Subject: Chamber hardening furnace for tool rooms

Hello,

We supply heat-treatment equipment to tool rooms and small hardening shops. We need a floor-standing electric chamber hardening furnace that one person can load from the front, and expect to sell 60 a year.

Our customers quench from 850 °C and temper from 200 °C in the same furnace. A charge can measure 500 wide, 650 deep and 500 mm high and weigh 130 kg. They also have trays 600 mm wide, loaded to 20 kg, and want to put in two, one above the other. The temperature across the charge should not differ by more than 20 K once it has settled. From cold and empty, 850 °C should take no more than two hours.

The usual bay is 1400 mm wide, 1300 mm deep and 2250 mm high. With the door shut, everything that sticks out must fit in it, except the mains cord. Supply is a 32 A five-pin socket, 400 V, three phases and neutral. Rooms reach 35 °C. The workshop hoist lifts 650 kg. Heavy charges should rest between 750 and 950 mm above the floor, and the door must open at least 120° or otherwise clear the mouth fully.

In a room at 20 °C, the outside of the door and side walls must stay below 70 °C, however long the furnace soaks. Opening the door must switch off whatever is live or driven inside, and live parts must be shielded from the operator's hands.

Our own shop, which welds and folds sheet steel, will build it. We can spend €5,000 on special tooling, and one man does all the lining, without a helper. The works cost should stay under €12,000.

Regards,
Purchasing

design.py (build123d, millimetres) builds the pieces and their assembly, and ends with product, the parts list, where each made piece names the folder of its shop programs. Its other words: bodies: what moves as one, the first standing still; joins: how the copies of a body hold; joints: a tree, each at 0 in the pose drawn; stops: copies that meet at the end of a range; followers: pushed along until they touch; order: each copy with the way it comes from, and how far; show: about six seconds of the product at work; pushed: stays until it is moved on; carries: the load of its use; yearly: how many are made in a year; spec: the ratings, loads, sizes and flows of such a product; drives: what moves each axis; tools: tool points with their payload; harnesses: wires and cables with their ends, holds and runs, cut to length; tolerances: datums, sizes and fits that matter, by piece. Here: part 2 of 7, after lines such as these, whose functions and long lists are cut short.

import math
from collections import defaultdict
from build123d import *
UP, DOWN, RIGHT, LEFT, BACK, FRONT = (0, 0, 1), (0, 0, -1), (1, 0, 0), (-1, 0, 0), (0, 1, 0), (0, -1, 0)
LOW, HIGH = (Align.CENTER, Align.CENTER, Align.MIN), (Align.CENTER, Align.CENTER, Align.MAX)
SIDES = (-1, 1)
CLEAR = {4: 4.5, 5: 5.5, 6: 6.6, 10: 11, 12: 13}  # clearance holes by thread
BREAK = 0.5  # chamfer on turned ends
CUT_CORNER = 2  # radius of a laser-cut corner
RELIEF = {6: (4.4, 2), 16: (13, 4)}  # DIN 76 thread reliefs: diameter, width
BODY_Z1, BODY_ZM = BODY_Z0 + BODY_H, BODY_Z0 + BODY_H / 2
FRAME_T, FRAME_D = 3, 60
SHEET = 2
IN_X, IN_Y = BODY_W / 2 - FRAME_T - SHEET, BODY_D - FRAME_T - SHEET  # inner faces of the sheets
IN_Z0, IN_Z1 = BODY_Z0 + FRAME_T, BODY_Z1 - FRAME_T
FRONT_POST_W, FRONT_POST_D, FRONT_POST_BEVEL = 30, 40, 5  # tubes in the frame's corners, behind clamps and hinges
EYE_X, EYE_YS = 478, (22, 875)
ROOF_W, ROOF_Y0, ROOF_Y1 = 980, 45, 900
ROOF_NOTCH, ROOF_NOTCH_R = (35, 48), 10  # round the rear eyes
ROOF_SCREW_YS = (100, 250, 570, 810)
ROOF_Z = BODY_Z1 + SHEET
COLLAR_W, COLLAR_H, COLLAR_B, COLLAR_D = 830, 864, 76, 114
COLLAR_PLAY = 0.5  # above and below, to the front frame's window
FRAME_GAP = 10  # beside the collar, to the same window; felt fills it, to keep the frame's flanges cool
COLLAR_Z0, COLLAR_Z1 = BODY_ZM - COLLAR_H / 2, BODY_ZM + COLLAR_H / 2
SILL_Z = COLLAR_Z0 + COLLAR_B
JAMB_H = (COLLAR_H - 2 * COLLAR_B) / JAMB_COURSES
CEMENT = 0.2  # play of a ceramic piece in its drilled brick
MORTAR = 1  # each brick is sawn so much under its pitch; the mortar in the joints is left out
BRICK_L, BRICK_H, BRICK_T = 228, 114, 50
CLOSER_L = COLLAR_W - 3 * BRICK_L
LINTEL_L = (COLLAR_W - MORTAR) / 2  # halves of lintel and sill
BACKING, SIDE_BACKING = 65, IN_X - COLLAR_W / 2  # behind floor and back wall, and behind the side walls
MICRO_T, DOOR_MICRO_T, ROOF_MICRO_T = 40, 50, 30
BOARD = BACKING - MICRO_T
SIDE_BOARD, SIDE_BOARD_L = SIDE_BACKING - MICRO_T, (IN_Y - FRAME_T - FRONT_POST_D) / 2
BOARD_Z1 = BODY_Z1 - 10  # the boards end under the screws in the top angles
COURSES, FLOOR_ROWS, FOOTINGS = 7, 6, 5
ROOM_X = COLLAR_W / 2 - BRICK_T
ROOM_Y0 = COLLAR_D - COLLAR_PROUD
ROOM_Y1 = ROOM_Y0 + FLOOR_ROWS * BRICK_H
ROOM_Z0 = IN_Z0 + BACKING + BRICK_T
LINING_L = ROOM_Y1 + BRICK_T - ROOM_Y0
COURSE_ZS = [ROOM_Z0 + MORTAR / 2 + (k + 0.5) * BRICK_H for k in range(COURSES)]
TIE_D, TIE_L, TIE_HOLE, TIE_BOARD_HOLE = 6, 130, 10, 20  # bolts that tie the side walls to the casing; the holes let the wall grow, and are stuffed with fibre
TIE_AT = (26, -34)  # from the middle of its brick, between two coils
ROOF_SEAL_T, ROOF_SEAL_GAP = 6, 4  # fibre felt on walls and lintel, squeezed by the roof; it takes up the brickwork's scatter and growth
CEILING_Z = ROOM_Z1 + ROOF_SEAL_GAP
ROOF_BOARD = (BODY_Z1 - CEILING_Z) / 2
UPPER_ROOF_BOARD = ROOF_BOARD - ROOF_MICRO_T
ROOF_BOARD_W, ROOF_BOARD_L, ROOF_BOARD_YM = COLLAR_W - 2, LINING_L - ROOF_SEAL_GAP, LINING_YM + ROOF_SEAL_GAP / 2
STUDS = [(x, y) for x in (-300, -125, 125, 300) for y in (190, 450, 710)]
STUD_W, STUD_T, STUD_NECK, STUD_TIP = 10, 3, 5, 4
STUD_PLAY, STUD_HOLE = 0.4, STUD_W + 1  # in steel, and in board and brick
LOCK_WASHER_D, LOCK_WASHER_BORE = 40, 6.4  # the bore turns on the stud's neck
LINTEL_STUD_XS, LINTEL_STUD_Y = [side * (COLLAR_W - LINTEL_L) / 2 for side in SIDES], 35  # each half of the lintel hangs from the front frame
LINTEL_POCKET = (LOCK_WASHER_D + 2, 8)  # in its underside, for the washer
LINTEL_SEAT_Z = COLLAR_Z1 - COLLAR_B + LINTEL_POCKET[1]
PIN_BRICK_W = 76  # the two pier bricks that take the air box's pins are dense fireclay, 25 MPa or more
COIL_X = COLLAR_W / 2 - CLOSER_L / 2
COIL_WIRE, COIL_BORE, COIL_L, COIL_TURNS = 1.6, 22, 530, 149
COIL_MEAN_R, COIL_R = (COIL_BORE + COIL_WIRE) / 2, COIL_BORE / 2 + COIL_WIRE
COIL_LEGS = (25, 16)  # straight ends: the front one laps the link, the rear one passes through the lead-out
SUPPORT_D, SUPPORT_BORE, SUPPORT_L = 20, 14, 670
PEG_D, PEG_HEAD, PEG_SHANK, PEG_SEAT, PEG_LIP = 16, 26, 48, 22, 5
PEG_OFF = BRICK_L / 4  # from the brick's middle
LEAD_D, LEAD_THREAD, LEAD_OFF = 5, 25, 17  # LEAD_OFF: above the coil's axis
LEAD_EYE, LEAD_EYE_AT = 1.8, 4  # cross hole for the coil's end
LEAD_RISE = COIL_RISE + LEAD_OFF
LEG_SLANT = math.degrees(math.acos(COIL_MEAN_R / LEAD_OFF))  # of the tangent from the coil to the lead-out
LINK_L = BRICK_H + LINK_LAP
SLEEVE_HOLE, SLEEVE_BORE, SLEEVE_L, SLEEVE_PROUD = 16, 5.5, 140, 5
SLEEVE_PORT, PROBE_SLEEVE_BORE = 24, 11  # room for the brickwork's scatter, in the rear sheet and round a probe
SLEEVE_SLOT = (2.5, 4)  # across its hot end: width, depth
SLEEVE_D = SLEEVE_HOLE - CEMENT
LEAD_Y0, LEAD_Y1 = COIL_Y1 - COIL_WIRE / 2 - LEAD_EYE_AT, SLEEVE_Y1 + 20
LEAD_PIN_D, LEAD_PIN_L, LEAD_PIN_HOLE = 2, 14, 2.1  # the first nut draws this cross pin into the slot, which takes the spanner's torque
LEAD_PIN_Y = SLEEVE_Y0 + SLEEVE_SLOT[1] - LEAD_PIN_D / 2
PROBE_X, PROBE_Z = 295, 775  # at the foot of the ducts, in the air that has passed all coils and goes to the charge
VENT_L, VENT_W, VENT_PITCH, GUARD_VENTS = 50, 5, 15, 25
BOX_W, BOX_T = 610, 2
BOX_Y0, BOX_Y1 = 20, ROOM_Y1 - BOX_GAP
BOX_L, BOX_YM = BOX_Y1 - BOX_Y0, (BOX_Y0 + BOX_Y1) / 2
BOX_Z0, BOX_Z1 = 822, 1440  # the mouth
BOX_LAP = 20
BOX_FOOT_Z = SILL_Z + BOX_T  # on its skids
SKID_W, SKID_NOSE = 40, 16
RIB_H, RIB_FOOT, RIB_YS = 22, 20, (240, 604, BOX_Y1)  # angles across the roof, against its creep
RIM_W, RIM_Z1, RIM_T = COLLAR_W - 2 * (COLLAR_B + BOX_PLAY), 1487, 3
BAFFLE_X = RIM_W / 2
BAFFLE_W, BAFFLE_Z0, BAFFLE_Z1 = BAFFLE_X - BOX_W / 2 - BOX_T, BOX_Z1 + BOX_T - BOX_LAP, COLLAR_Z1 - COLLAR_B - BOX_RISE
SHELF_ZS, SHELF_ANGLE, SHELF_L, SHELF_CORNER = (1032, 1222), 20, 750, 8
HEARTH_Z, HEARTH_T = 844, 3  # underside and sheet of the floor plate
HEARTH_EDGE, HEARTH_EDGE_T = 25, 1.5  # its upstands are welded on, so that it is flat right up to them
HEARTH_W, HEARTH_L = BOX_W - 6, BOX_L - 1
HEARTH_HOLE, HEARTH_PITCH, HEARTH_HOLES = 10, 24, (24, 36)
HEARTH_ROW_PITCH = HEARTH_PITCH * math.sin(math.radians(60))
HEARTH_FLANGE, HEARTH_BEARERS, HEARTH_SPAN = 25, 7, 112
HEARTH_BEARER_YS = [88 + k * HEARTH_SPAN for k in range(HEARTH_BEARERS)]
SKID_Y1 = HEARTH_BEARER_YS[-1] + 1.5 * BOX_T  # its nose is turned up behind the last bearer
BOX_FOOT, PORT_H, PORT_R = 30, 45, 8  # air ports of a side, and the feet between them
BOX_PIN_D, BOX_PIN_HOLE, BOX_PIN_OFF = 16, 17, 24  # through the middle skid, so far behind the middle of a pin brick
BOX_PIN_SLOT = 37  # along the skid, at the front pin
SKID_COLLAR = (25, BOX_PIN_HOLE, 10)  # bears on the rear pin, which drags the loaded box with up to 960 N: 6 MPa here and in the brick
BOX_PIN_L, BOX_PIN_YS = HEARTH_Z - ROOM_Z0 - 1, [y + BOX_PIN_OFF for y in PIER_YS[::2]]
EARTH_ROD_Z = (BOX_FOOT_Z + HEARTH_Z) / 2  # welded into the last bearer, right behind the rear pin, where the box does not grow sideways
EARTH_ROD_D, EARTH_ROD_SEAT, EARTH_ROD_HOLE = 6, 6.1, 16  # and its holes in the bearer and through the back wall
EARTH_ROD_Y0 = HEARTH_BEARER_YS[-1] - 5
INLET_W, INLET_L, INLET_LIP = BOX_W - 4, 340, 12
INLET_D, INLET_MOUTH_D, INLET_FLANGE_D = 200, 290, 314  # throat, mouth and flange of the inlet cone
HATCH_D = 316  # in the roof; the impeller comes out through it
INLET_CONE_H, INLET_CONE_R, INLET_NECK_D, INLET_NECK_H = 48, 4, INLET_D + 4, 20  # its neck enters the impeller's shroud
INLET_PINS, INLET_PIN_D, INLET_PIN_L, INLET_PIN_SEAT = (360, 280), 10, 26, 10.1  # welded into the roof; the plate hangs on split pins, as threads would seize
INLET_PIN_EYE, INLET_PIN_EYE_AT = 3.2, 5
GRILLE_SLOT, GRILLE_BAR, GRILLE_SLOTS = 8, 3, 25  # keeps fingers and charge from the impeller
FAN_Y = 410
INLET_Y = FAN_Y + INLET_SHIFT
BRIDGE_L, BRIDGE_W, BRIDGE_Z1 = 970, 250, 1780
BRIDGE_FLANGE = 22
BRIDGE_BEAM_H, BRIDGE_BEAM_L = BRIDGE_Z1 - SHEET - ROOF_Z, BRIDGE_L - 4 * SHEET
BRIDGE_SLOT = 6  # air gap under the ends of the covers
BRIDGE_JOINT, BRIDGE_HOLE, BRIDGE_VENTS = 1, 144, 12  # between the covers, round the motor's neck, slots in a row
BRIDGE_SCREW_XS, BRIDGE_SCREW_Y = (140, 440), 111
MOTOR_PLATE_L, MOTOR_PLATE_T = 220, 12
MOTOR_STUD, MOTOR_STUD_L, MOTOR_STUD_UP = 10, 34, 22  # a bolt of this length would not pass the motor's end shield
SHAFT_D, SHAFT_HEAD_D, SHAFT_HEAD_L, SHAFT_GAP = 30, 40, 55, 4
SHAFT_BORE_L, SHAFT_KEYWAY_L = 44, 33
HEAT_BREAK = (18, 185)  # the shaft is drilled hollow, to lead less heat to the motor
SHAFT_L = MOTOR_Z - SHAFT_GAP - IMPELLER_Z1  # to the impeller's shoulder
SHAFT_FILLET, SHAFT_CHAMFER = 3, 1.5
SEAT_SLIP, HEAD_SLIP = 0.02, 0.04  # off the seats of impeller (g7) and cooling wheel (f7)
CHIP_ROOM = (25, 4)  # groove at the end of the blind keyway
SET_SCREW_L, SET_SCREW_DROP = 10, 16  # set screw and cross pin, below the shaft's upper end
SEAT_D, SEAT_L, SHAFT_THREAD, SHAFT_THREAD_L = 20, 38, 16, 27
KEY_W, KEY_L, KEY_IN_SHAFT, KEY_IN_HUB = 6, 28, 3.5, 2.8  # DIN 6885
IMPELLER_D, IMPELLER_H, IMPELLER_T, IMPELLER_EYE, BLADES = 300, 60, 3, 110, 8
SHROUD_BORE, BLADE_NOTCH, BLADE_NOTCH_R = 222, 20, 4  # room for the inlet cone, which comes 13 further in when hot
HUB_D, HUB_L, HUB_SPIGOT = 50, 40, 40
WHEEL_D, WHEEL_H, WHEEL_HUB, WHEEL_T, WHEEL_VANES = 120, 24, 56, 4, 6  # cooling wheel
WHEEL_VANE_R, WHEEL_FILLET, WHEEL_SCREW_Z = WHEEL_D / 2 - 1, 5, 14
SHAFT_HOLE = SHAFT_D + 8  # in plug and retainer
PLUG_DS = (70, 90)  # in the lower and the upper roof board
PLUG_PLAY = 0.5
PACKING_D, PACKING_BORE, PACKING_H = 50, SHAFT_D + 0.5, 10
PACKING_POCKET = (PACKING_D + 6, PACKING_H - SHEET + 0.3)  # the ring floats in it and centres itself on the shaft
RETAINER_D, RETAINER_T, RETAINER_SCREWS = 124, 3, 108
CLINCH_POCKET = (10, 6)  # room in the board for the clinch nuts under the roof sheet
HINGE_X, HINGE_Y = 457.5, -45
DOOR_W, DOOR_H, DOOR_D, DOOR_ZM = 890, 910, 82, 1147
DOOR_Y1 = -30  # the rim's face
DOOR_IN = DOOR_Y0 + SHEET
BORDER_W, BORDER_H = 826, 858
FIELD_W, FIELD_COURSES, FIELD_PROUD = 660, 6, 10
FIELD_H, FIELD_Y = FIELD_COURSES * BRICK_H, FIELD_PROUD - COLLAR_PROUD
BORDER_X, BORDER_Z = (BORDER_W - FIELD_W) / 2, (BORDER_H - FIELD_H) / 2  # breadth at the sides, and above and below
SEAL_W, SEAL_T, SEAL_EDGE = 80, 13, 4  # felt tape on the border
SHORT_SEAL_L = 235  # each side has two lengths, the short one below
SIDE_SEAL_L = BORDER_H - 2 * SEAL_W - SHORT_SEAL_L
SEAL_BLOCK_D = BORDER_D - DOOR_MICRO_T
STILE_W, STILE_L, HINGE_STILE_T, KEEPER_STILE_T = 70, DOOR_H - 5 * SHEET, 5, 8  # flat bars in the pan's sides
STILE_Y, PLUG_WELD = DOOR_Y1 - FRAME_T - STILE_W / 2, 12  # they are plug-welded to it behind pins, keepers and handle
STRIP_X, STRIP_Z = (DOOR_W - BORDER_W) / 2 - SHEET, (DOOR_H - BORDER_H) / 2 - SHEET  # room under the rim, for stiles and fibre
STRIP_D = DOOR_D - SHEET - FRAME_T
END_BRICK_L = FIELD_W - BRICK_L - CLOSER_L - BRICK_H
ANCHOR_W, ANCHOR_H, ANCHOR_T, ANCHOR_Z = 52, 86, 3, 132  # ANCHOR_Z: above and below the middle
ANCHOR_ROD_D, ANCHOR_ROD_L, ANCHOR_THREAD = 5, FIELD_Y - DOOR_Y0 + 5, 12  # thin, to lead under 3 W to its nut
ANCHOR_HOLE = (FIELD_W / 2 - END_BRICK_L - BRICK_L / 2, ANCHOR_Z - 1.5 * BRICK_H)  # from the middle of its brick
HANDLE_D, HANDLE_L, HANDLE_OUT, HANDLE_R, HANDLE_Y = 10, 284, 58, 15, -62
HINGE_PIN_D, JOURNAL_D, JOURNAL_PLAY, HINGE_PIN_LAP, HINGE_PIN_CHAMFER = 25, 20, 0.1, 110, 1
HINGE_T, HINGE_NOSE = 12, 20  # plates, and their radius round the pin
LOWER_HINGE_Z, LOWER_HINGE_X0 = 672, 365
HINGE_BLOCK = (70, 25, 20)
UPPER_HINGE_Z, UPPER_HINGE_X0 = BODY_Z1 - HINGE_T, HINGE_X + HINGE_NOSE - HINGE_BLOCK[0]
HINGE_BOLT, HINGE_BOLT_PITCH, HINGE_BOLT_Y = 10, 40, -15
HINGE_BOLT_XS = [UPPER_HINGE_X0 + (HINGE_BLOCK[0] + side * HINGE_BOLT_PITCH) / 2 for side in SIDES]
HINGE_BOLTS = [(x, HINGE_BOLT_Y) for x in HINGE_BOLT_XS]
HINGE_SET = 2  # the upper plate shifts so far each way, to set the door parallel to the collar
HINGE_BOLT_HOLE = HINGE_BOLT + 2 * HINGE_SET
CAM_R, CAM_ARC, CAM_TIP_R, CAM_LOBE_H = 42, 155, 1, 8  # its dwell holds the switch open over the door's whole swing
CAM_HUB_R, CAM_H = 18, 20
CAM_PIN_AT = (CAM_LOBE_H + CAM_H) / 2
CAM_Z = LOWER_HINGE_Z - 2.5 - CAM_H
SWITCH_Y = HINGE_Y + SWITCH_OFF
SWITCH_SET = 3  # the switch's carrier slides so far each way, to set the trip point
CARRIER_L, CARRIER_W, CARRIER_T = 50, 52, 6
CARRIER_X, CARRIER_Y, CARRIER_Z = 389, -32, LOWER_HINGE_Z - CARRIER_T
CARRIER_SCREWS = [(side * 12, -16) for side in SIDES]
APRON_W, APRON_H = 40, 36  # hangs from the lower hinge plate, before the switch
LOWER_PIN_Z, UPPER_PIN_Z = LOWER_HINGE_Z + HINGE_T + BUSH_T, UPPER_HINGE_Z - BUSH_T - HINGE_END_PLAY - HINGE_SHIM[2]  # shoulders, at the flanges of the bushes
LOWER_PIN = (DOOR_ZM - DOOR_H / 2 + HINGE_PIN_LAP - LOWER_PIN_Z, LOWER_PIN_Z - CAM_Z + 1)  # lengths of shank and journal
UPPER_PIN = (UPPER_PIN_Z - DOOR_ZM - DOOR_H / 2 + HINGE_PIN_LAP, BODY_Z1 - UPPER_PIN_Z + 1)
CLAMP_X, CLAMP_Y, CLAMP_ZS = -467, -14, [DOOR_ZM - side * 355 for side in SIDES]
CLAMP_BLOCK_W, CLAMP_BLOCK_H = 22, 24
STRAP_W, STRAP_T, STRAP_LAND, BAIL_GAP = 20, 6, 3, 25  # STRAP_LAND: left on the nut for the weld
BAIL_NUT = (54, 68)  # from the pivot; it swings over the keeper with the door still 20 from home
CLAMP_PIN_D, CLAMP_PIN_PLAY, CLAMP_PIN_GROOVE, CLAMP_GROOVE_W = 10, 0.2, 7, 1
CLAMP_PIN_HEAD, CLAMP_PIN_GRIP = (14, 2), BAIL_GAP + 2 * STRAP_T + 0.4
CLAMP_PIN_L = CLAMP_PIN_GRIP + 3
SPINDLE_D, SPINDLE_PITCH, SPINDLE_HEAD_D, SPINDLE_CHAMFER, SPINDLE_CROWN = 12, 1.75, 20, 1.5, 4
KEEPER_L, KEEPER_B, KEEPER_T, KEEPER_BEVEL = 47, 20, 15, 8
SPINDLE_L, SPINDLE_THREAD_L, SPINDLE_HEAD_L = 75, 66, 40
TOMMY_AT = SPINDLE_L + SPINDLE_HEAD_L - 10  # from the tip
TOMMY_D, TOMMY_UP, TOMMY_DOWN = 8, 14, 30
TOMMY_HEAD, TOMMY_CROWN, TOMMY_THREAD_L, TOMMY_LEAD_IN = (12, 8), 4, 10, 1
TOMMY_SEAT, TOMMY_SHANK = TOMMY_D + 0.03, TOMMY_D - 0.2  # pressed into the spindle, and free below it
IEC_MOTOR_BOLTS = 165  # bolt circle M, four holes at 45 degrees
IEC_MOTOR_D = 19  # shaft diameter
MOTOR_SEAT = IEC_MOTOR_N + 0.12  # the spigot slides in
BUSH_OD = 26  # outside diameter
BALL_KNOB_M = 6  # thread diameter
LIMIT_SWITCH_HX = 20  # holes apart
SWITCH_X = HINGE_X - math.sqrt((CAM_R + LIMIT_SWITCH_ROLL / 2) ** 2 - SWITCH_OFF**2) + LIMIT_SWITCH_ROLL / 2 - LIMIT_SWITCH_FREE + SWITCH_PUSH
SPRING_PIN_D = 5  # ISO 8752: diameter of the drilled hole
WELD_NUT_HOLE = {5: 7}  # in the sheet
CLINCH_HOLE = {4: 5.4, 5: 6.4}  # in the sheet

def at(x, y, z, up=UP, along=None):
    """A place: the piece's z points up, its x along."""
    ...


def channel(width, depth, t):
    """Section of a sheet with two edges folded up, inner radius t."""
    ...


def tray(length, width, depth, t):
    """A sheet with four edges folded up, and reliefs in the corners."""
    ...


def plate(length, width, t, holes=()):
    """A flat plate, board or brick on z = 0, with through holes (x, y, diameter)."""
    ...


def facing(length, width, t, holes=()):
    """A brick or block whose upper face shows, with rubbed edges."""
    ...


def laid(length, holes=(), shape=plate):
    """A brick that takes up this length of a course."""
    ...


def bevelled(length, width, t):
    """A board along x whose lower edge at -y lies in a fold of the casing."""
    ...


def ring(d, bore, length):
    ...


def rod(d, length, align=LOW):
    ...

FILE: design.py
def make_roof_sheet():
    """The origin is on the fan's axis."""
    with BuildPart() as roof:
        with BuildSketch():
            with Locations((0, (ROOF_Y0 + ROOF_Y1) / 2 - FAN_Y)):
                Rectangle(ROOF_W, ROOF_Y1 - ROOF_Y0)
            with Locations(*[(side * ROOF_W / 2, ROOF_Y1 - FAN_Y) for side in SIDES]):
                RectangleRounded(2 * ROOF_NOTCH[0], 2 * ROOF_NOTCH[1], ROOF_NOTCH_R, mode=Mode.SUBTRACT)
            with Locations(*[(x, y - FAN_Y) for x, y in STUDS]):
                Rectangle(STUD_W + STUD_PLAY, STUD_T + STUD_PLAY, mode=Mode.SUBTRACT)
        extrude(amount=SHEET)
        Hole(PLUG_DS[1] / 2 + PLUG_PLAY)
        with PolarLocations(RETAINER_SCREWS / 2, 3):
            Hole(CLINCH_HOLE[4] / 2)
        with Locations(*[(side * EYE_X, y - FAN_Y) for side in SIDES for y in ROOF_SCREW_YS]):
            Hole(CLEAR[6] / 2)
    return roof.part


# ---- Lining


def make_floor_board():
    return plate(COLLAR_W, LINING_L, BOARD)


def make_floor_microporous_panel():
    return plate(COLLAR_W, LINING_L, MICRO_T)


def make_post_microporous_panel():
    return plate(SIDE_BACKING - FRONT_POST_W, FRONT_POST_D, IN_Z1 - IN_Z0 - 2 * FRAME_T)


def side_layer(t):
    """The front one; the rear one is the same, turned round."""
    with BuildPart() as board:
        Box(t, SIDE_BOARD_L, BOARD_Z1 - IN_Z0, align=LOW)
        with Locations(*[at(0, y, z, RIGHT) for y, z in BOARD_TIES]):
            Hole(TIE_BOARD_HOLE / 2)
    return board.part


def make_side_board():
    return side_layer(SIDE_BOARD)


def make_side_microporous_panel():
    return side_layer(MICRO_T)


def rear_layer(t):
    """On assembly, a drill is run through each hole from the laid bricks."""
    middle = (IN_Z0 + BOARD_Z1) / 2
    leads = [(side * COIL_X, z + LEAD_RISE - middle, SLEEVE_HOLE) for side in SIDES for z in COURSE_ZS[:-1]]
    probes = [(side * PROBE_X, PROBE_Z - middle, SLEEVE_HOLE) for side in SIDES]
    return plate(COLLAR_W, BOARD_Z1 - IN_Z0, t, [*leads, *probes, (0, EARTH_ROD_Z - middle, EARTH_ROD_HOLE)])


def make_rear_board():
    return rear_layer(BOARD)


def make_rear_microporous_panel():
    return rear_layer(MICRO_T)


def make_sill_board():
    return bevelled(COLLAR_W, ROOM_Y0 - FRAME_T, COLLAR_Z0 - IN_Z0)


def make_lintel_board():
    return plate(COLLAR_W, ROOM_Y0 - FRAME_T, BOARD_Z1 - COLLAR_Z1, [(x, LINTEL_STUD_Y - (FRAME_T + ROOM_Y0) / 2, STUD_HOLE) for x in LINTEL_STUD_XS])


def make_frame_seal():
    return plate(FRAME_GAP, COLLAR_H, ROOF_SEAL_T)


def make_side_roof_seal():
    return plate(BRICK_T, ROOM_Y1 - ROOM_Y0, ROOF_SEAL_T)


def make_end_roof_seal():
    return plate(COLLAR_W, BRICK_T, ROOF_SEAL_T)


def roof_layer(plug, t):
    return plate(ROOF_BOARD_W, ROOF_BOARD_L, t, [(0, FAN_Y - ROOF_BOARD_YM, plug + PLUG_PLAY), *[(x, y - ROOF_BOARD_YM, STUD_HOLE) for x, y in STUDS]])


def make_lower_roof_board():
    return roof_layer(PLUG_DS[0], ROOF_BOARD)


def make_upper_roof_board():
    return roof_layer(PLUG_DS[1], UPPER_ROOF_BOARD)


def make_roof_microporous_panel():
    with BuildPart() as panel:
        add(roof_layer(PLUG_DS[1], ROOF_MICRO_T))
        with Locations((0, FAN_Y - ROOF_BOARD_YM, ROOF_MICRO_T)):
            with PolarLocations(RETAINER_SCREWS / 2, 3):
                Hole(CLINCH_POCKET[0] / 2, CLINCH_POCKET[1])
    return panel.part


def hanger(grip):
    """A stud that hangs by its head in a slot, and carries the lining on a washer."""
    with BuildPart() as stud:
        Box(2 * STUD_W, STUD_T, STUD_TIP, align=LOW)
        Box(STUD_W, STUD_T, grip + SHEET + STUD_TIP, align=HIGH)
        with Locations((0, 0, -grip - SHEET)):
            with GridLocations(STUD_W, 0, 2, 1):
                Box(STUD_W - STUD_NECK, STUD_T, STUD_T, align=LOW, mode=Mode.SUBTRACT)  # the washer turns in these notches
    return stud.part


def make_roof_stud():
    return hanger(ROOF_Z - CEILING_Z)


def make_lintel_stud():
    return hanger(BODY_Z1 - LINTEL_SEAT_Z)


def make_locking_washer():
    with BuildPart() as washer:
        with BuildSketch():
            Circle(LOCK_WASHER_D / 2)
            Rectangle(STUD_T + STUD_PLAY, STUD_W + STUD_PLAY, mode=Mode.SUBTRACT)
            Circle(LOCK_WASHER_BORE / 2, mode=Mode.SUBTRACT)
        extrude(amount=SHEET)
    return washer.part


def make_brick():
    return laid(BRICK_L)


def make_tie_brick():
    return laid(BRICK_L, [(*TIE_AT, TIE_HOLE)])


def make_half_peg_brick():
    return laid(BRICK_H, [(0, 0, PEG_D)])


def make_closer_brick():
    return laid(CLOSER_L)


def make_footing_brick():
    return plate(COLLAR_W / FOOTINGS - MORTAR, BRICK_T, BRICK_T)


def make_peg_brick():
    return laid(BRICK_L, [(PEG_OFF, 0, PEG_D)])


def make_back_brick():
    return laid(BRICK_L, shape=facing)


def make_back_closer_brick():
    return laid(CLOSER_L, shape=facing)


def make_earth_rod_brick():
    return laid(BRICK_L, [(COLLAR_W / 2 - 1.5 * BRICK_L, EARTH_ROD_Z - COURSE_ZS[0], EARTH_ROD_HOLE)], facing)


def make_left_lead_brick():
    return laid(BRICK_L, [((CLOSER_L - BRICK_L) / 2, LEAD_RISE, SLEEVE_HOLE)], facing)


def make_right_lead_brick():
    with BuildPart() as brick:
        mirror(make_left_lead_brick(), about=Plane.YZ)
    return brick.part


def make_short_lead_brick():
    return laid(CLOSER_L, [(0, LEAD_RISE, SLEEVE_HOLE)], facing)


def probe_brick(side, length):
    """At this end of the back wall's first course, for a lead-out and a probe."""
    middle = (COLLAR_W - length) / 2
    return laid(length, [(side * (COIL_X - middle), LEAD_RISE, SLEEVE_HOLE), (side * (PROBE_X - middle), PROBE_Z - COURSE_ZS[0], SLEEVE_HOLE)], facing)


def make_left_probe_brick():
    return probe_brick(-1, BRICK_L)


def make_right_probe_brick():
    return probe_brick(1, CLOSER_L)


def make_pier_brick():
    return plate(BRICK_L - MORTAR, BRICK_T, SILL_Z - ROOM_Z0)


def make_pin_brick():
    return plate(BRICK_L - MORTAR, PIN_BRICK_W, SILL_Z - ROOM_Z0, [(BOX_PIN_OFF, 0, BOX_PIN_HOLE)])


def make_lintel_brick():
    with BuildPart() as lintel:
        add(make_sill_brick())
        with Locations(at(0, -COLLAR_B / 2, ROOM_Y0 - LINTEL_STUD_Y, FRONT)):
            CounterBoreHole(STUD_HOLE / 2, LINTEL_POCKET[0] / 2, LINTEL_POCKET[1])
    return lintel.part


def make_sill_brick():
    return facing(LINTEL_L, COLLAR_B, COLLAR_D)


def make_jamb_brick():
    return facing(COLLAR_B, JAMB_H - MORTAR, COLLAR_D)


# ---- Heating


def make_tube_peg():
    """The shank goes into the wall at z = 0; the tube lies in the waist."""
    seat = ROOM_X - COIL_X
    with BuildPart() as peg:
        Cylinder((PEG_D - CEMENT) / 2, PEG_SHANK, align=HIGH)
        Cylinder(PEG_HEAD / 2, seat - PEG_SEAT / 2, align=LOW)
        with Locations((0, 0, seat)):
            Cylinder(PEG_D / 2, PEG_SEAT)
        with Locations((0, 0, seat + PEG_SEAT / 2)):
            Cylinder(PEG_HEAD / 2, PEG_LIP, align=LOW)
    return peg.part


def make_support_tube():
    return ring(SUPPORT_D, SUPPORT_BORE, SUPPORT_L)


def coil(side):
    """Right-handed, from the front end at this side of x to the rear end, which aims at the lead-out above it at -y."""
    with BuildPart() as wound:
        with Locations((0, 0, -0.1)):
            add(ring(2 * COIL_R, COIL_BORE, COIL_L + 0.2))  # the room that its turns fill
        with Locations(at(side * COIL_MEAN_R, -side, COIL_WIRE / 2, (0, -side, 0))):
            Cylinder(COIL_WIRE / 2, COIL_LEGS[0] - 1, align=LOW)
        with Locations(Rot(0, 0, -90 - LEG_SLANT) * at(COIL_MEAN_R, 1, COIL_L - COIL_WIRE / 2, BACK)):
            Cylinder(COIL_WIRE / 2, COIL_LEGS[1] - 1, align=LOW)
    return wound.part


def make_heating_coil():
    return coil(1)


def make_right_heating_coil():
    """Half a turn shorter, so that its link too lies on the chamber's side."""
    return coil(-1)


def make_coil_link():
    return rod(LEAD_D, LINK_L)


def make_lead_out():
    with BuildPart() as lead:
        add(rod(LEAD_D, LEAD_Y1 - LEAD_Y0))  # M5 at the cold end
        with Locations(at(0, 0, LEAD_EYE_AT, RIGHT)):
            Hole(LEAD_EYE / 2)
        with Locations(at(0, 0, LEAD_PIN_Y - LEAD_Y0, RIGHT)):
            Hole(LEAD_PIN_HOLE / 2)
    return lead.part


def make_lead_pin():
    return ring(LEAD_PIN_D, 0, LEAD_PIN_L)


def make_lead_sleeve():
    with BuildPart() as sleeve:
        add(ring(SLEEVE_D, SLEEVE_BORE, SLEEVE_L))
        Box(SLEEVE_HOLE, *SLEEVE_SLOT, align=LOW, mode=Mode.SUBTRACT)
    return sleeve.part


def make_probe_sleeve():
    return ring(SLEEVE_D, PROBE_SLEEVE_BORE, IN_Y - ROOM_Y1)


# ---- Air-guide box


def make_box_side():
    """x runs from the front edge to the rear, y up from the foot."""
    with BuildPart() as side:
        with BuildSketch():
            Rectangle(BOX_L, BOX_Z1 - BOX_FOOT_Z - BOX_T, align=Align.MIN)
            for a, b in zip(HEARTH_BEARER_YS, HEARTH_BEARER_YS[1:]):  # air ports under the floor plate
                with Locations(((a + b) / 2 - BOX_Y0, 0)):
                    RectangleRounded(b - a - BOX_FOOT, 2 * PORT_H, PORT_R, mode=Mode.SUBTRACT)
        extrude(amount=BOX_T)
    return side.part


def make_box_roof():
    """The origin is on the inlet's axis, on the upper face; z points down."""
    with BuildPart() as roof:
        extrude(Plane.XZ.offset(INLET_Y - BOX_YM) * channel(BOX_W + 4 * BOX_T, BOX_LAP, BOX_T), amount=BOX_L / 2, both=True)
        Hole(HATCH_D / 2)
        with GridLocations(*INLET_PINS, 2, 2):
            Hole(INLET_PIN_SEAT / 2)
    return roof.part


def folded_angle(length, foot, height, t):
    """Along x. Its foot lies on z = 0 and reaches to +y; its leg stands at y = 0."""
    with BuildPart() as angle:
        extrude(Plane.YZ * Pos(foot, 0) * channel(2 * foot, height, t), amount=length / 2, both=True)
        split(bisect_by=Plane.XZ.offset(-foot))
    return angle.part


def make_roof_rib():
    return folded_angle(BOX_W, RIB_FOOT, RIB_H, BOX_T)


def make_box_skid():
    """y runs forward from its nose."""
    with BuildPart() as skid:
        add(folded_angle(SKID_W, SKID_Y1 - BOX_Y0 + RIM_T, SKID_NOSE, BOX_T))
        with BuildSketch():
            with Locations((0, SKID_Y1 - BOX_PIN_YS[0])):
                SlotOverall(BOX_PIN_SLOT, BOX_PIN_HOLE, rotation=90)
            with Locations((0, SKID_Y1 - BOX_PIN_YS[1])):
                Circle(BOX_PIN_HOLE / 2)
        extrude(amount=BOX_T, mode=Mode.SUBTRACT)
    return skid.part


def make_skid_collar():
    return ring(*SKID_COLLAR)


def make_box_rim():
    with BuildPart() as rim:
        with BuildSketch():
            Rectangle(RIM_W, RIM_Z1 - BOX_FOOT_Z, align=(Align.CENTER, Align.MIN))
            with Locations((0, (BOX_Z0 + BOX_Z1) / 2 - BOX_FOOT_Z)):
                Rectangle(BOX_W, BOX_Z1 - BOX_Z0, mode=Mode.SUBTRACT)
        extrude(amount=RIM_T)
    return rim.part


def make_side_baffle():
    return plate(BAFFLE_W, BAFFLE_Z0 - BOX_FOOT_Z, BOX_T)


def make_top_baffle():
    """It straddles the box's roof."""
    with BuildPart() as baffle:
        with BuildSketch():
            Rectangle(2 * BAFFLE_X, BAFFLE_Z1 - BAFFLE_Z0, align=(Align.CENTER, Align.MIN))
            RectangleRounded(BOX_W + 4 * BOX_T, 2 * BOX_LAP, 2 * BOX_T, mode=Mode.SUBTRACT)
        extrude(amount=BOX_T)
    return baffle.part


def make_shelf_rail():
    """The ledge lies on z = 0; the leg at y = 0 is welded to the wall."""
    with BuildPart() as rail:
        add(folded_angle(SHELF_L, SHELF_ANGLE, SHELF_ANGLE, RIM_T))
        fillet(rail.edges().filter_by(Axis.Z).group_by(Axis.Y)[-1], SHELF_CORNER)
    return rail.part


def make_hearth_bearer():
    """A channel with its web on z = 0. In the last one, the hole takes the earth rod."""
    with BuildPart() as bearer:
        extrude(Plane.YZ * channel(HEARTH_Z - BOX_FOOT_Z, HEARTH_FLANGE, BOX_T), amount=BOX_W / 2, both=True)
        Hole(EARTH_ROD_SEAT / 2)
    return bearer.part


def make_box_pin():
    return rod(BOX_PIN_D, BOX_PIN_L)


def make_earth_rod():
    return rod(EARTH_ROD_D, LEAD_Y1 - EARTH_ROD_Y0)  # M6 at the cold end


def make_earth_rod_packing():
    return ring(EARTH_ROD_HOLE, EARTH_ROD_D, MICRO_T)  # the room that the turns of its rope fill


def make_floor_plate():
    across, rows = HEARTH_HOLES
    with BuildPart() as floor:
        Box(HEARTH_W, HEARTH_L, HEARTH_T, align=LOW)
        for short in (0, 1):  # staggered rows
            with Locations((0, (short - 0.5) * HEARTH_ROW_PITCH)):
                with GridLocations(HEARTH_PITCH, 2 * HEARTH_ROW_PITCH, across - short, rows // 2):
                    Hole(HEARTH_HOLE / 2, 2 * HEARTH_T)
    return floor.part


def make_floor_edge():
    return plate(HEARTH_L, HEARTH_EDGE, HEARTH_EDGE_T)


def make_inlet_plate():
    with BuildPart() as inlet:
        extrude(Plane.YZ * channel(INLET_L, INLET_LIP, BOX_T), amount=INLET_W / 2, both=True)
        with BuildSketch():
            with GridLocations(GRILLE_SLOT + GRILLE_BAR, INLET_MOUTH_D / 2 + GRILLE_SLOT, GRILLE_SLOTS, 2):
                Rectangle(GRILLE_SLOT, INLET_MOUTH_D / 2)
            Circle(INLET_MOUTH_D / 2, mode=Mode.INTERSECT)
        extrude(amount=BOX_T, mode=Mode.SUBTRACT)
        with GridLocations(*INLET_PINS, 2, 2):
            Hole(CLEAR[INLET_PIN_D] / 2)
    return inlet.part


def inlet_profile():
    """The inside of the cone as it is spun: radius, and depth below the end of its neck."""
    with BuildLine() as profile:
        FilletPolyline((0, 0), (INLET_NECK_D / 2, 0), (INLET_NECK_D / 2, INLET_NECK_H), (INLET_MOUTH_D / 2, INLET_CONE_H), (INLET_FLANGE_D / 2, INLET_CONE_H), radius=INLET_CONE_R)
    return profile.wire()


def make_inlet_ring():
    """A cone from the grille to the impeller's eye; z points down."""
    with BuildPart() as cone:
        with BuildSketch(Plane.XZ):
            with BuildLine():
                add(inlet_profile())
                offset(amount=BOX_T, side=Side.RIGHT)
            make_face()
        revolve(axis=Axis.Z)
        Hole(INLET_D / 2)
    return cone.part


def make_inlet_pin():
    with BuildPart() as pin:
        add(rod(INLET_PIN_D, INLET_PIN_L))
        with Locations(at(0, 0, INLET_PIN_EYE_AT, RIGHT)):
            Hole(INLET_PIN_EYE / 2)
    return pin.part


# ---- Fan


def make_bridge_beam():
    """The web lies on z = 0; +y is its top."""
    with BuildPart() as beam:
        extrude(Plane.YZ * channel(BRIDGE_BEAM_H, BRIDGE_FLANGE, FRAME_T), amount=BRIDGE_BEAM_L / 2, both=True)
        with Locations(*[at(side * x, BRIDGE_BEAM_H / 2, BRIDGE_W / 2 - BRIDGE_SCREW_Y, BACK) for side in SIDES for x in BRIDGE_SCREW_XS]):
            Hole(WELD_NUT_HOLE[5] / 2, FRAME_T)
    return beam.part


def make_bridge_cover():
    """One half, with its end folded down. The origin is on the fan's axis, on the upper face; z points down."""
    with BuildPart() as cover:
        extrude(Plane.XZ * channel(BRIDGE_L, BRIDGE_Z1 - ROOF_Z - BRIDGE_SLOT, SHEET), amount=BRIDGE_W / 2, both=True)
        split(bisect_by=Plane.YZ.offset(BRIDGE_JOINT / 2))
        Hole(BRIDGE_HOLE / 2)
        with Locations(*[(x, side * BRIDGE_SCREW_Y) for x in BRIDGE_SCREW_XS for side in SIDES]):
            Hole(CLEAR[6] / 2)
        with BuildSketch():  # lets out the cooling wheel's air
            with Locations((sum(BRIDGE_SCREW_XS) / 2, 0)):
                with GridLocations(VENT_PITCH, VENT_L + VENT_PITCH, BRIDGE_VENTS, 2):
                    SlotOverall(VENT_L, VENT_W, rotation=90)
        extrude(amount=SHEET, mode=Mode.SUBTRACT)
    return cover.part


def make_motor_plate():
    with BuildPart() as seat:
        Box(MOTOR_PLATE_L, BRIDGE_W - 2 * FRAME_T, MOTOR_PLATE_T, align=HIGH)
        Hole(MOTOR_SEAT / 2)  # IEC 80 B5 spigot
        chamfer(seat.edges().filter_by(GeomType.CIRCLE).sort_by(Axis.Z)[-1], BREAK)
        with PolarLocations(IEC_MOTOR_BOLTS / 2, 4):
            Hole(MOTOR_STUD / 2)  # M10
    return seat.part


def make_fan_shaft():
    """z = 0 is its upper end, which goes over the motor's shaft."""
    with BuildPart() as shaft:
        Cylinder((SHAFT_HEAD_D - HEAD_SLIP) / 2, SHAFT_HEAD_L, align=HIGH)
        Cylinder(SHAFT_D / 2, SHAFT_L, align=HIGH)
        top, under_head, _ = shaft.edges().filter_by(GeomType.CIRCLE).group_by(Axis.Z, reverse=True)
        root, rim = under_head.sort_by(SortBy.RADIUS)
        fillet(root, SHAFT_FILLET)
        with Locations((0, 0, -SHAFT_L)):
            Cylinder((SEAT_D - SEAT_SLIP) / 2, SEAT_L, align=HIGH)
        chamfer([*top, rim, shaft.edges().sort_by(Axis.Z)[0]], BREAK)
        with Locations((0, 0, -SHAFT_L - SEAT_L)):
            Cylinder(RELIEF[SHAFT_THREAD][0] / 2, RELIEF[SHAFT_THREAD][1], align=HIGH)
            with Locations((0, 0, -RELIEF[SHAFT_THREAD][1])):
                Cylinder(SHAFT_THREAD / 2, SHAFT_THREAD_L, align=HIGH)  # M16
        chamfer(shaft.edges().sort_by(Axis.Z)[0], SHAFT_CHAMFER)
        CounterSinkHole(IEC_MOTOR_D / 2, IEC_MOTOR_D / 2 + BREAK, SHAFT_BORE_L, 90)  # H7 on the motor's shaft, keyway to DIN 6885
        Hole(HEAT_BREAK[0] / 2, HEAT_BREAK[1])
        Box(KEY_W, IEC_MOTOR_D / 2 + KEY_IN_HUB, SHAFT_KEYWAY_L, align=(Align.CENTER, Align.MIN, Align.MAX), mode=Mode.SUBTRACT)
        with Locations((0, 0, -SHAFT_KEYWAY_L)):
            Cylinder(CHIP_ROOM[0] / 2, CHIP_ROOM[1], align=HIGH, mode=Mode.SUBTRACT)
        with Locations(at(0, 0, -SET_SCREW_DROP, FRONT)):
            Cylinder(6 / 2, SHAFT_HEAD_D, align=LOW, mode=Mode.SUBTRACT)  # M6
        with Locations(at(0, 0, -SET_SCREW_DROP, RIGHT)):
            Hole(SPRING_PIN_D / 2)  # for the pin that the fan hangs on; it guides the drill through the motor's shaft
        with BuildSketch(Plane.XZ.offset(KEY_IN_SHAFT - SEAT_D / 2)):
            with Locations((0, -SHAFT_L - HUB_L / 2)):
                SlotOverall(KEY_L, KEY_W, rotation=90)
        extrude(amount=-KEY_W, mode=Mode.SUBTRACT)
    return shaft.part


def make_cooling_wheel():
    with BuildPart() as wheel:
        Cylinder(WHEEL_D / 2, WHEEL_T, align=LOW)
        with BuildSketch() as vanes:
            Circle(WHEEL_HUB / 2)
            with PolarLocations(0, WHEEL_VANES, 180 / WHEEL_VANES):
                Rectangle(WHEEL_VANE_R, WHEEL_T, align=(Align.MIN, Align.CENTER))
            fillet([v for v in vanes.vertices() if math.hypot(v.X, v.Y) < WHEEL_HUB / 2 + 1], WHEEL_FILLET)
        extrude(amount=WHEEL_H)
        with Locations((0, 0, WHEEL_H)):
            CounterSinkHole(SHAFT_HEAD_D / 2, SHAFT_HEAD_D / 2 + BREAK, counter_sink_angle=90)
        with Locations(at(0, 0, WHEEL_SCREW_Z, RIGHT)):
            Cylinder(6 / 2, WHEEL_HUB, align=LOW, mode=Mode.SUBTRACT)  # M6
    return wheel.part


def make_impeller_hub():
    with BuildPart() as hub:
        Cylinder(HUB_SPIGOT / 2, HUB_L, align=HIGH)
        with Locations((0, 0, -IMPELLER_T)):
            Cylinder(HUB_D / 2, HUB_L - IMPELLER_T, align=HIGH)
        CounterSinkHole(SEAT_D / 2, SEAT_D / 2 + BREAK, counter_sink_angle=90)  # H7
        Box(KEY_W, SEAT_D / 2 + KEY_IN_HUB, HUB_L, align=(Align.CENTER, Align.MIN, Align.MAX), mode=Mode.SUBTRACT)  # DIN 6885
    return hub.part


def make_impeller_disc():
    return ring(IMPELLER_D, HUB_SPIGOT + 0.2, IMPELLER_T)


def make_impeller_blade():
    """x is the radius; y points up from the shroud."""
    with BuildPart() as blade:
        with BuildSketch():
            with Locations((IMPELLER_EYE / 2, 0)):
                Rectangle((IMPELLER_D - IMPELLER_EYE) / 2 - 1, IMPELLER_H - 2 * IMPELLER_T, align=Align.MIN)
            RectangleRounded(SHROUD_BORE, 2 * BLADE_NOTCH, BLADE_NOTCH_R, mode=Mode.SUBTRACT)
        extrude(amount=IMPELLER_T)
    return blade.part


def make_impeller_shroud():
    """It takes half of the blades' pull, which would otherwise dish the red-hot disc."""
    return ring(IMPELLER_D, SHROUD_BORE, IMPELLER_T)


def make_shaft_plug():
    with BuildPart() as plug:
        Cylinder(PLUG_DS[1] / 2, ROOF_BOARD, align=HIGH)
        Cylinder(PLUG_DS[0] / 2, 2 * ROOF_BOARD, align=HIGH)
        CounterBoreHole(SHAFT_HOLE / 2, PACKING_POCKET[0] / 2, PACKING_POCKET[1])
    return plug.part


def make_shaft_packing():
    return ring(PACKING_D, PACKING_BORE, PACKING_H)


def make_packing_retainer():
    with BuildPart() as retainer:
        Cylinder(RETAINER_D / 2, RETAINER_T, align=LOW)
        Hole(SHAFT_HOLE / 2)
        with PolarLocations(RETAINER_SCREWS / 2, 3):
            Hole(CLEAR[4] / 2)
    return retainer.part


# ---- Door


def make_door_pan():
    with BuildPart() as pan:
        add(tray(DOOR_W, DOOR_H, DOOR_D - FRAME_T, SHEET))
        with GridLocations(0, 2 * ANCHOR_Z, 1, 2):
            Hole(CLEAR[ANCHOR_ROD_D] / 2)
    return pan.part


def make_door_rim():
    with BuildPart() as rim:
        with BuildSketch():
            RectangleRounded(DOOR_W, DOOR_H, SHEET)
            Rectangle(BORDER_W + 2 * COLLAR_PLAY, BORDER_H + 2 * COLLAR_PLAY, mode=Mode.SUBTRACT)
        extrude(amount=FRAME_T)
    return rim.part


def make_keeper_stile():
    seats = [(z - DOOR_ZM, DOOR_Y1 - KEEPER_T) for z in CLAMP_ZS] + [(side * HANDLE_L / 2, HANDLE_Y) for side in SIDES]
    return plate(STILE_L, STILE_W, KEEPER_STILE_T, [(z, y - STILE_Y, PLUG_WELD) for z, y in seats])

def make_hinge_stile():
    return plate(STILE_L, STILE_W, HINGE_STILE_T, [(side * (DOOR_H / 2 - k * HINGE_PIN_LAP / 4), HINGE_Y - STILE_Y, PLUG_WELD) for side in SIDES for k in (1, 3)])


def make_keeper_side_strip():
    return plate(BORDER_H, STRIP_X - KEEPER_STILE_T, STRIP_D)


def make_hinge_side_strip():
    return plate(BORDER_H, STRIP_X - HINGE_STILE_T, STRIP_D)


def make_door_top_strip():
    return bevelled(BORDER_W, STRIP_Z, STRIP_D)


def door_layer(width, height, t):
    return plate(width, height, t, [(0, side * ANCHOR_Z, CLEAR[ANCHOR_ROD_D]) for side in SIDES])


def make_door_board():
    return door_layer(FIELD_W, FIELD_H, FIELD_Y - BRICK_T - DOOR_IN - DOOR_MICRO_T)


def make_door_microporous_panel():
    return door_layer(BORDER_W, BORDER_H, DOOR_MICRO_T)


def make_long_seal_block():
    return plate(BORDER_W / 2, BORDER_Z, SEAL_BLOCK_D)


def make_short_seal_block():
    return plate(BORDER_X, BRICK_L, SEAL_BLOCK_D)


def seal_tape(length):
    with BuildPart() as tape:
        Box(length, SEAL_W, SEAL_T, align=LOW)
        fillet(tape.edges().filter_by(Axis.X).group_by(Axis.Z)[-1], SEAL_EDGE)
    return tape.part


def make_cross_door_seal():
    return seal_tape(BORDER_W / 2)


def make_side_door_seal():
    return seal_tape(SIDE_SEAL_L)


def make_short_door_seal():
    return seal_tape(SHORT_SEAL_L)


def make_door_brick():
    return make_back_brick()


def make_door_end_brick():
    return laid(END_BRICK_L, shape=facing)


def make_door_closer_brick():
    return laid(CLOSER_L, shape=facing)


def make_door_half_brick():
    return laid(BRICK_H, shape=facing)


def make_anchor_brick():
    return laid(BRICK_L, [(*ANCHOR_HOLE, CLEAR[ANCHOR_ROD_D])], facing)


def make_anchor_plate():
    with BuildPart() as anchor:
        with BuildSketch():
            RectangleRounded(ANCHOR_W, ANCHOR_H, CUT_CORNER)
        extrude(amount=ANCHOR_T)
    return anchor.part


def make_anchor_rod():
    return rod(ANCHOR_ROD_D, ANCHOR_ROD_L)  # M5 at the cold end


def make_door_handle():
    with BuildPart() as handle:
        with BuildLine() as path:
            FilletPolyline((0, -HANDLE_L / 2), (HANDLE_OUT, -HANDLE_L / 2), (HANDLE_OUT, HANDLE_L / 2), (0, HANDLE_L / 2), radius=HANDLE_R)
        with BuildSketch(Plane((0, -HANDLE_L / 2, 0), z_dir=RIGHT)):
            Circle(HANDLE_D / 2)
        sweep(path=path.line)
    return handle.part


def make_keeper():
    """It stands out along x; the spindle presses on z = 0."""
    with BuildPart() as keeper:
        Box(KEEPER_L, KEEPER_B, KEEPER_T, align=(Align.MIN, Align.CENTER, Align.MIN))
        chamfer(keeper.edges().filter_by(Axis.Y).group_by(Axis.X)[-1].sort_by(Axis.Z)[0], KEEPER_BEVEL)
    return keeper.part


def hinge_pin(shank, journal):
    with BuildPart() as pin:
        Cylinder(HINGE_PIN_D / 2, shank, align=LOW)
        Cylinder((JOURNAL_D - JOURNAL_PLAY) / 2, journal, align=HIGH)
        rims = pin.edges().filter_by(GeomType.CIRCLE).sort_by(Axis.Z)
        chamfer([rims[0], rims[-1]], HINGE_PIN_CHAMFER)
    return pin.part


def make_lower_hinge_pin():
    with BuildPart() as pin:
        add(hinge_pin(*LOWER_PIN))
        with Locations(at(0, 0, CAM_Z + CAM_PIN_AT - LOWER_PIN_Z, RIGHT)):
            Hole(SPRING_PIN_D / 2)  # drilled through the cam, once that is set
    return pin.part


def make_upper_hinge_pin():
    return hinge_pin(*UPPER_PIN)


def hinge_plate(x0, short=0):
    """A plate that reaches from the front frame, or so much short of it, round the pin, which is its origin."""
    with BuildPart() as lug:
        with BuildSketch() as outline:
            with Locations((HINGE_NOSE, -HINGE_Y - short)):
                Rectangle(HINGE_X + HINGE_NOSE - x0, HINGE_NOSE - HINGE_Y - short, align=Align.MAX)
            inner, outer = outline.vertices().group_by(Axis.Y)[0].sort_by(Axis.X)
            fillet(outer, HINGE_NOSE)
            fillet(inner, HINGE_T / 2)
        extrude(amount=HINGE_T)
        Hole(BUSH_OD / 2)  # H7
    return lug.part


def make_lower_hinge_plate():
    with BuildPart() as lug:
        add(hinge_plate(LOWER_HINGE_X0))
        with Locations(*[(CARRIER_X + x - HINGE_X, CARRIER_Y + y - HINGE_Y) for x, y in CARRIER_SCREWS]):
            Hole(6 / 2)  # M6
    return lug.part


def make_upper_hinge_plate():
    with BuildPart() as lug:
        add(hinge_plate(UPPER_HINGE_X0, HINGE_SET))
        with Locations(*[(x - HINGE_X, y - HINGE_Y) for x, y in HINGE_BOLTS]):
            Hole(HINGE_BOLT_HOLE / 2)
    return lug.part


def make_hinge_block():
    return plate(*HINGE_BLOCK, [(x - sum(HINGE_BOLT_XS) / 2, y + HINGE_BLOCK[1] / 2, HINGE_BOLT) for x, y in HINGE_BOLTS])  # M10


def make_switch_cam():
    """A sector under a hub; its flank lets the switch close while the door is shut. It is set by the screw, then pinned."""
    heel_arc = 360 - CAM_ARC - 2 * math.degrees(math.acos(CAM_HUB_R / CAM_R))
    with BuildPart() as cam:
        with BuildSketch() as lobe:
            with BuildLine():
                dwell = CenterArc((0, 0), CAM_R, 90 - CAM_ARC / 2, CAM_ARC)
                heel = CenterArc((0, 0), CAM_HUB_R, 270 - heel_arc / 2, heel_arc)
                Line(dwell @ 1, heel @ 0)
                Line(heel @ 1, dwell @ 0)
            make_face()
            fillet(lobe.vertices().group_by(Axis.Y)[-1], CAM_TIP_R)
        extrude(amount=CAM_LOBE_H)
        Cylinder(CAM_HUB_R, CAM_H, align=LOW)
        with Locations((0, 0, CAM_H)):
            CounterSinkHole(JOURNAL_D / 2, JOURNAL_D / 2 + BREAK, counter_sink_angle=90)
        with Locations(at(0, 0, CAM_PIN_AT, FRONT)):
            Cylinder(6 / 2, CAM_R, align=LOW, mode=Mode.SUBTRACT)  # M6
        with Locations(at(0, 0, CAM_PIN_AT, RIGHT)):
            Hole(SPRING_PIN_D / 2)
    return cam.part


def make_switch_carrier():
    with BuildPart() as carrier:
        with BuildSketch():
            RectangleRounded(CARRIER_L, CARRIER_W, CUT_CORNER)
            with Locations(*CARRIER_SCREWS):
                SlotCenterToCenter(2 * SWITCH_SET, CLEAR[6], mode=Mode.SUBTRACT)
        extrude(amount=CARRIER_T)
        with Locations((SWITCH_X - CARRIER_X, SWITCH_Y - CARRIER_Y)):
            with GridLocations(0, LIMIT_SWITCH_HX, 1, 2):
                Hole(4 / 2)  # M4, for a switch to EN 50047
    return carrier.part


def make_switch_guard():
    with BuildPart() as guard:
        with BuildSketch() as outline:
            Rectangle(APRON_W, APRON_H, align=(Align.MIN, Align.MAX))
            fillet(outline.vertices().group_by(Axis.Y)[0], CUT_CORNER)
        extrude(amount=FRAME_T)
    return guard.part


# ---- Clamps


def make_clamp_block():
    with BuildPart() as block:
        with BuildSketch():
            Circle(CLAMP_BLOCK_W / 2)
            Rectangle(CLAMP_BLOCK_W, -CLAMP_Y, align=(Align.CENTER, Align.MIN))
        extrude(amount=CLAMP_BLOCK_H / 2, both=True)
        Hole(CLAMP_PIN_D / 2)
    return block.part


def make_bail_strap():
    with BuildPart() as strap:
        with BuildSketch():
            Circle(STRAP_W / 2)
            Rectangle(BAIL_NUT[1] - STRAP_LAND, STRAP_W, align=(Align.MAX, Align.CENTER))
        extrude(amount=STRAP_T)
        Hole(CLAMP_PIN_D / 2)
    return strap.part


def make_bail_nut():
    return plate(STRAP_W, BAIL_GAP, BAIL_NUT[1] - BAIL_NUT[0], [(0, 0, SPINDLE_D)])  # M12


def make_clamp_pin():
    with BuildPart() as pin:
        Cylinder(CLAMP_PIN_HEAD[0] / 2, CLAMP_PIN_HEAD[1], align=LOW)
        Cylinder((CLAMP_PIN_D - CLAMP_PIN_PLAY) / 2, CLAMP_PIN_L, align=HIGH)
        rims = pin.edges().filter_by(GeomType.CIRCLE).sort_by(Axis.Z)
        chamfer([rims[0], rims[-1]], BREAK)
        with Locations((0, 0, -CLAMP_PIN_GRIP - CLAMP_GROOVE_W)):
            add(ring(2 * CLAMP_PIN_D, CLAMP_PIN_GROOVE, CLAMP_GROOVE_W), mode=Mode.SUBTRACT)  # for DIN 6799
    return pin.part


def make_clamp_spindle():
    with BuildPart() as spindle:
        Cylinder(SPINDLE_D / 2, SPINDLE_L, align=LOW)  # M12
        with Locations((0, 0, SPINDLE_L)):
            Cylinder(SPINDLE_HEAD_D / 2, SPINDLE_HEAD_L, align=LOW)
        chamfer(spindle.edges().sort_by(Axis.Z)[0], SPINDLE_CHAMFER)
        fillet(spindle.edges().sort_by(Axis.Z)[-1], SPINDLE_CROWN)
        with Locations(at(0, 0, TOMMY_AT, RIGHT)):
            Hole(TOMMY_D / 2)
    return spindle.part


def make_tommy_bar():
    relief, width = RELIEF[BALL_KNOB_M]
    with BuildPart() as bar:
        with Locations((0, 0, TOMMY_UP)):
            Cylinder(TOMMY_HEAD[0] / 2, TOMMY_HEAD[1], align=LOW)
            Cylinder(TOMMY_SEAT / 2, TOMMY_UP + SPINDLE_HEAD_D / 2, align=HIGH)
        with Locations((0, 0, -SPINDLE_HEAD_D / 2)):
            Cone(TOMMY_SHANK / 2, TOMMY_SEAT / 2, TOMMY_LEAD_IN, align=HIGH)
        Cylinder(TOMMY_SHANK / 2, TOMMY_DOWN, align=HIGH)
        Cylinder(relief / 2, TOMMY_DOWN + width, align=HIGH)
        with Locations((0, 0, -TOMMY_DOWN - width)):
            Cylinder(BALL_KNOB_M / 2, TOMMY_THREAD_L - width, align=HIGH)  # M6
        fillet(bar.edges().sort_by(Axis.Z)[-1], TOMMY_CROWN)
        chamfer(bar.edges().sort_by(Axis.Z)[0], BREAK)
    return bar.part
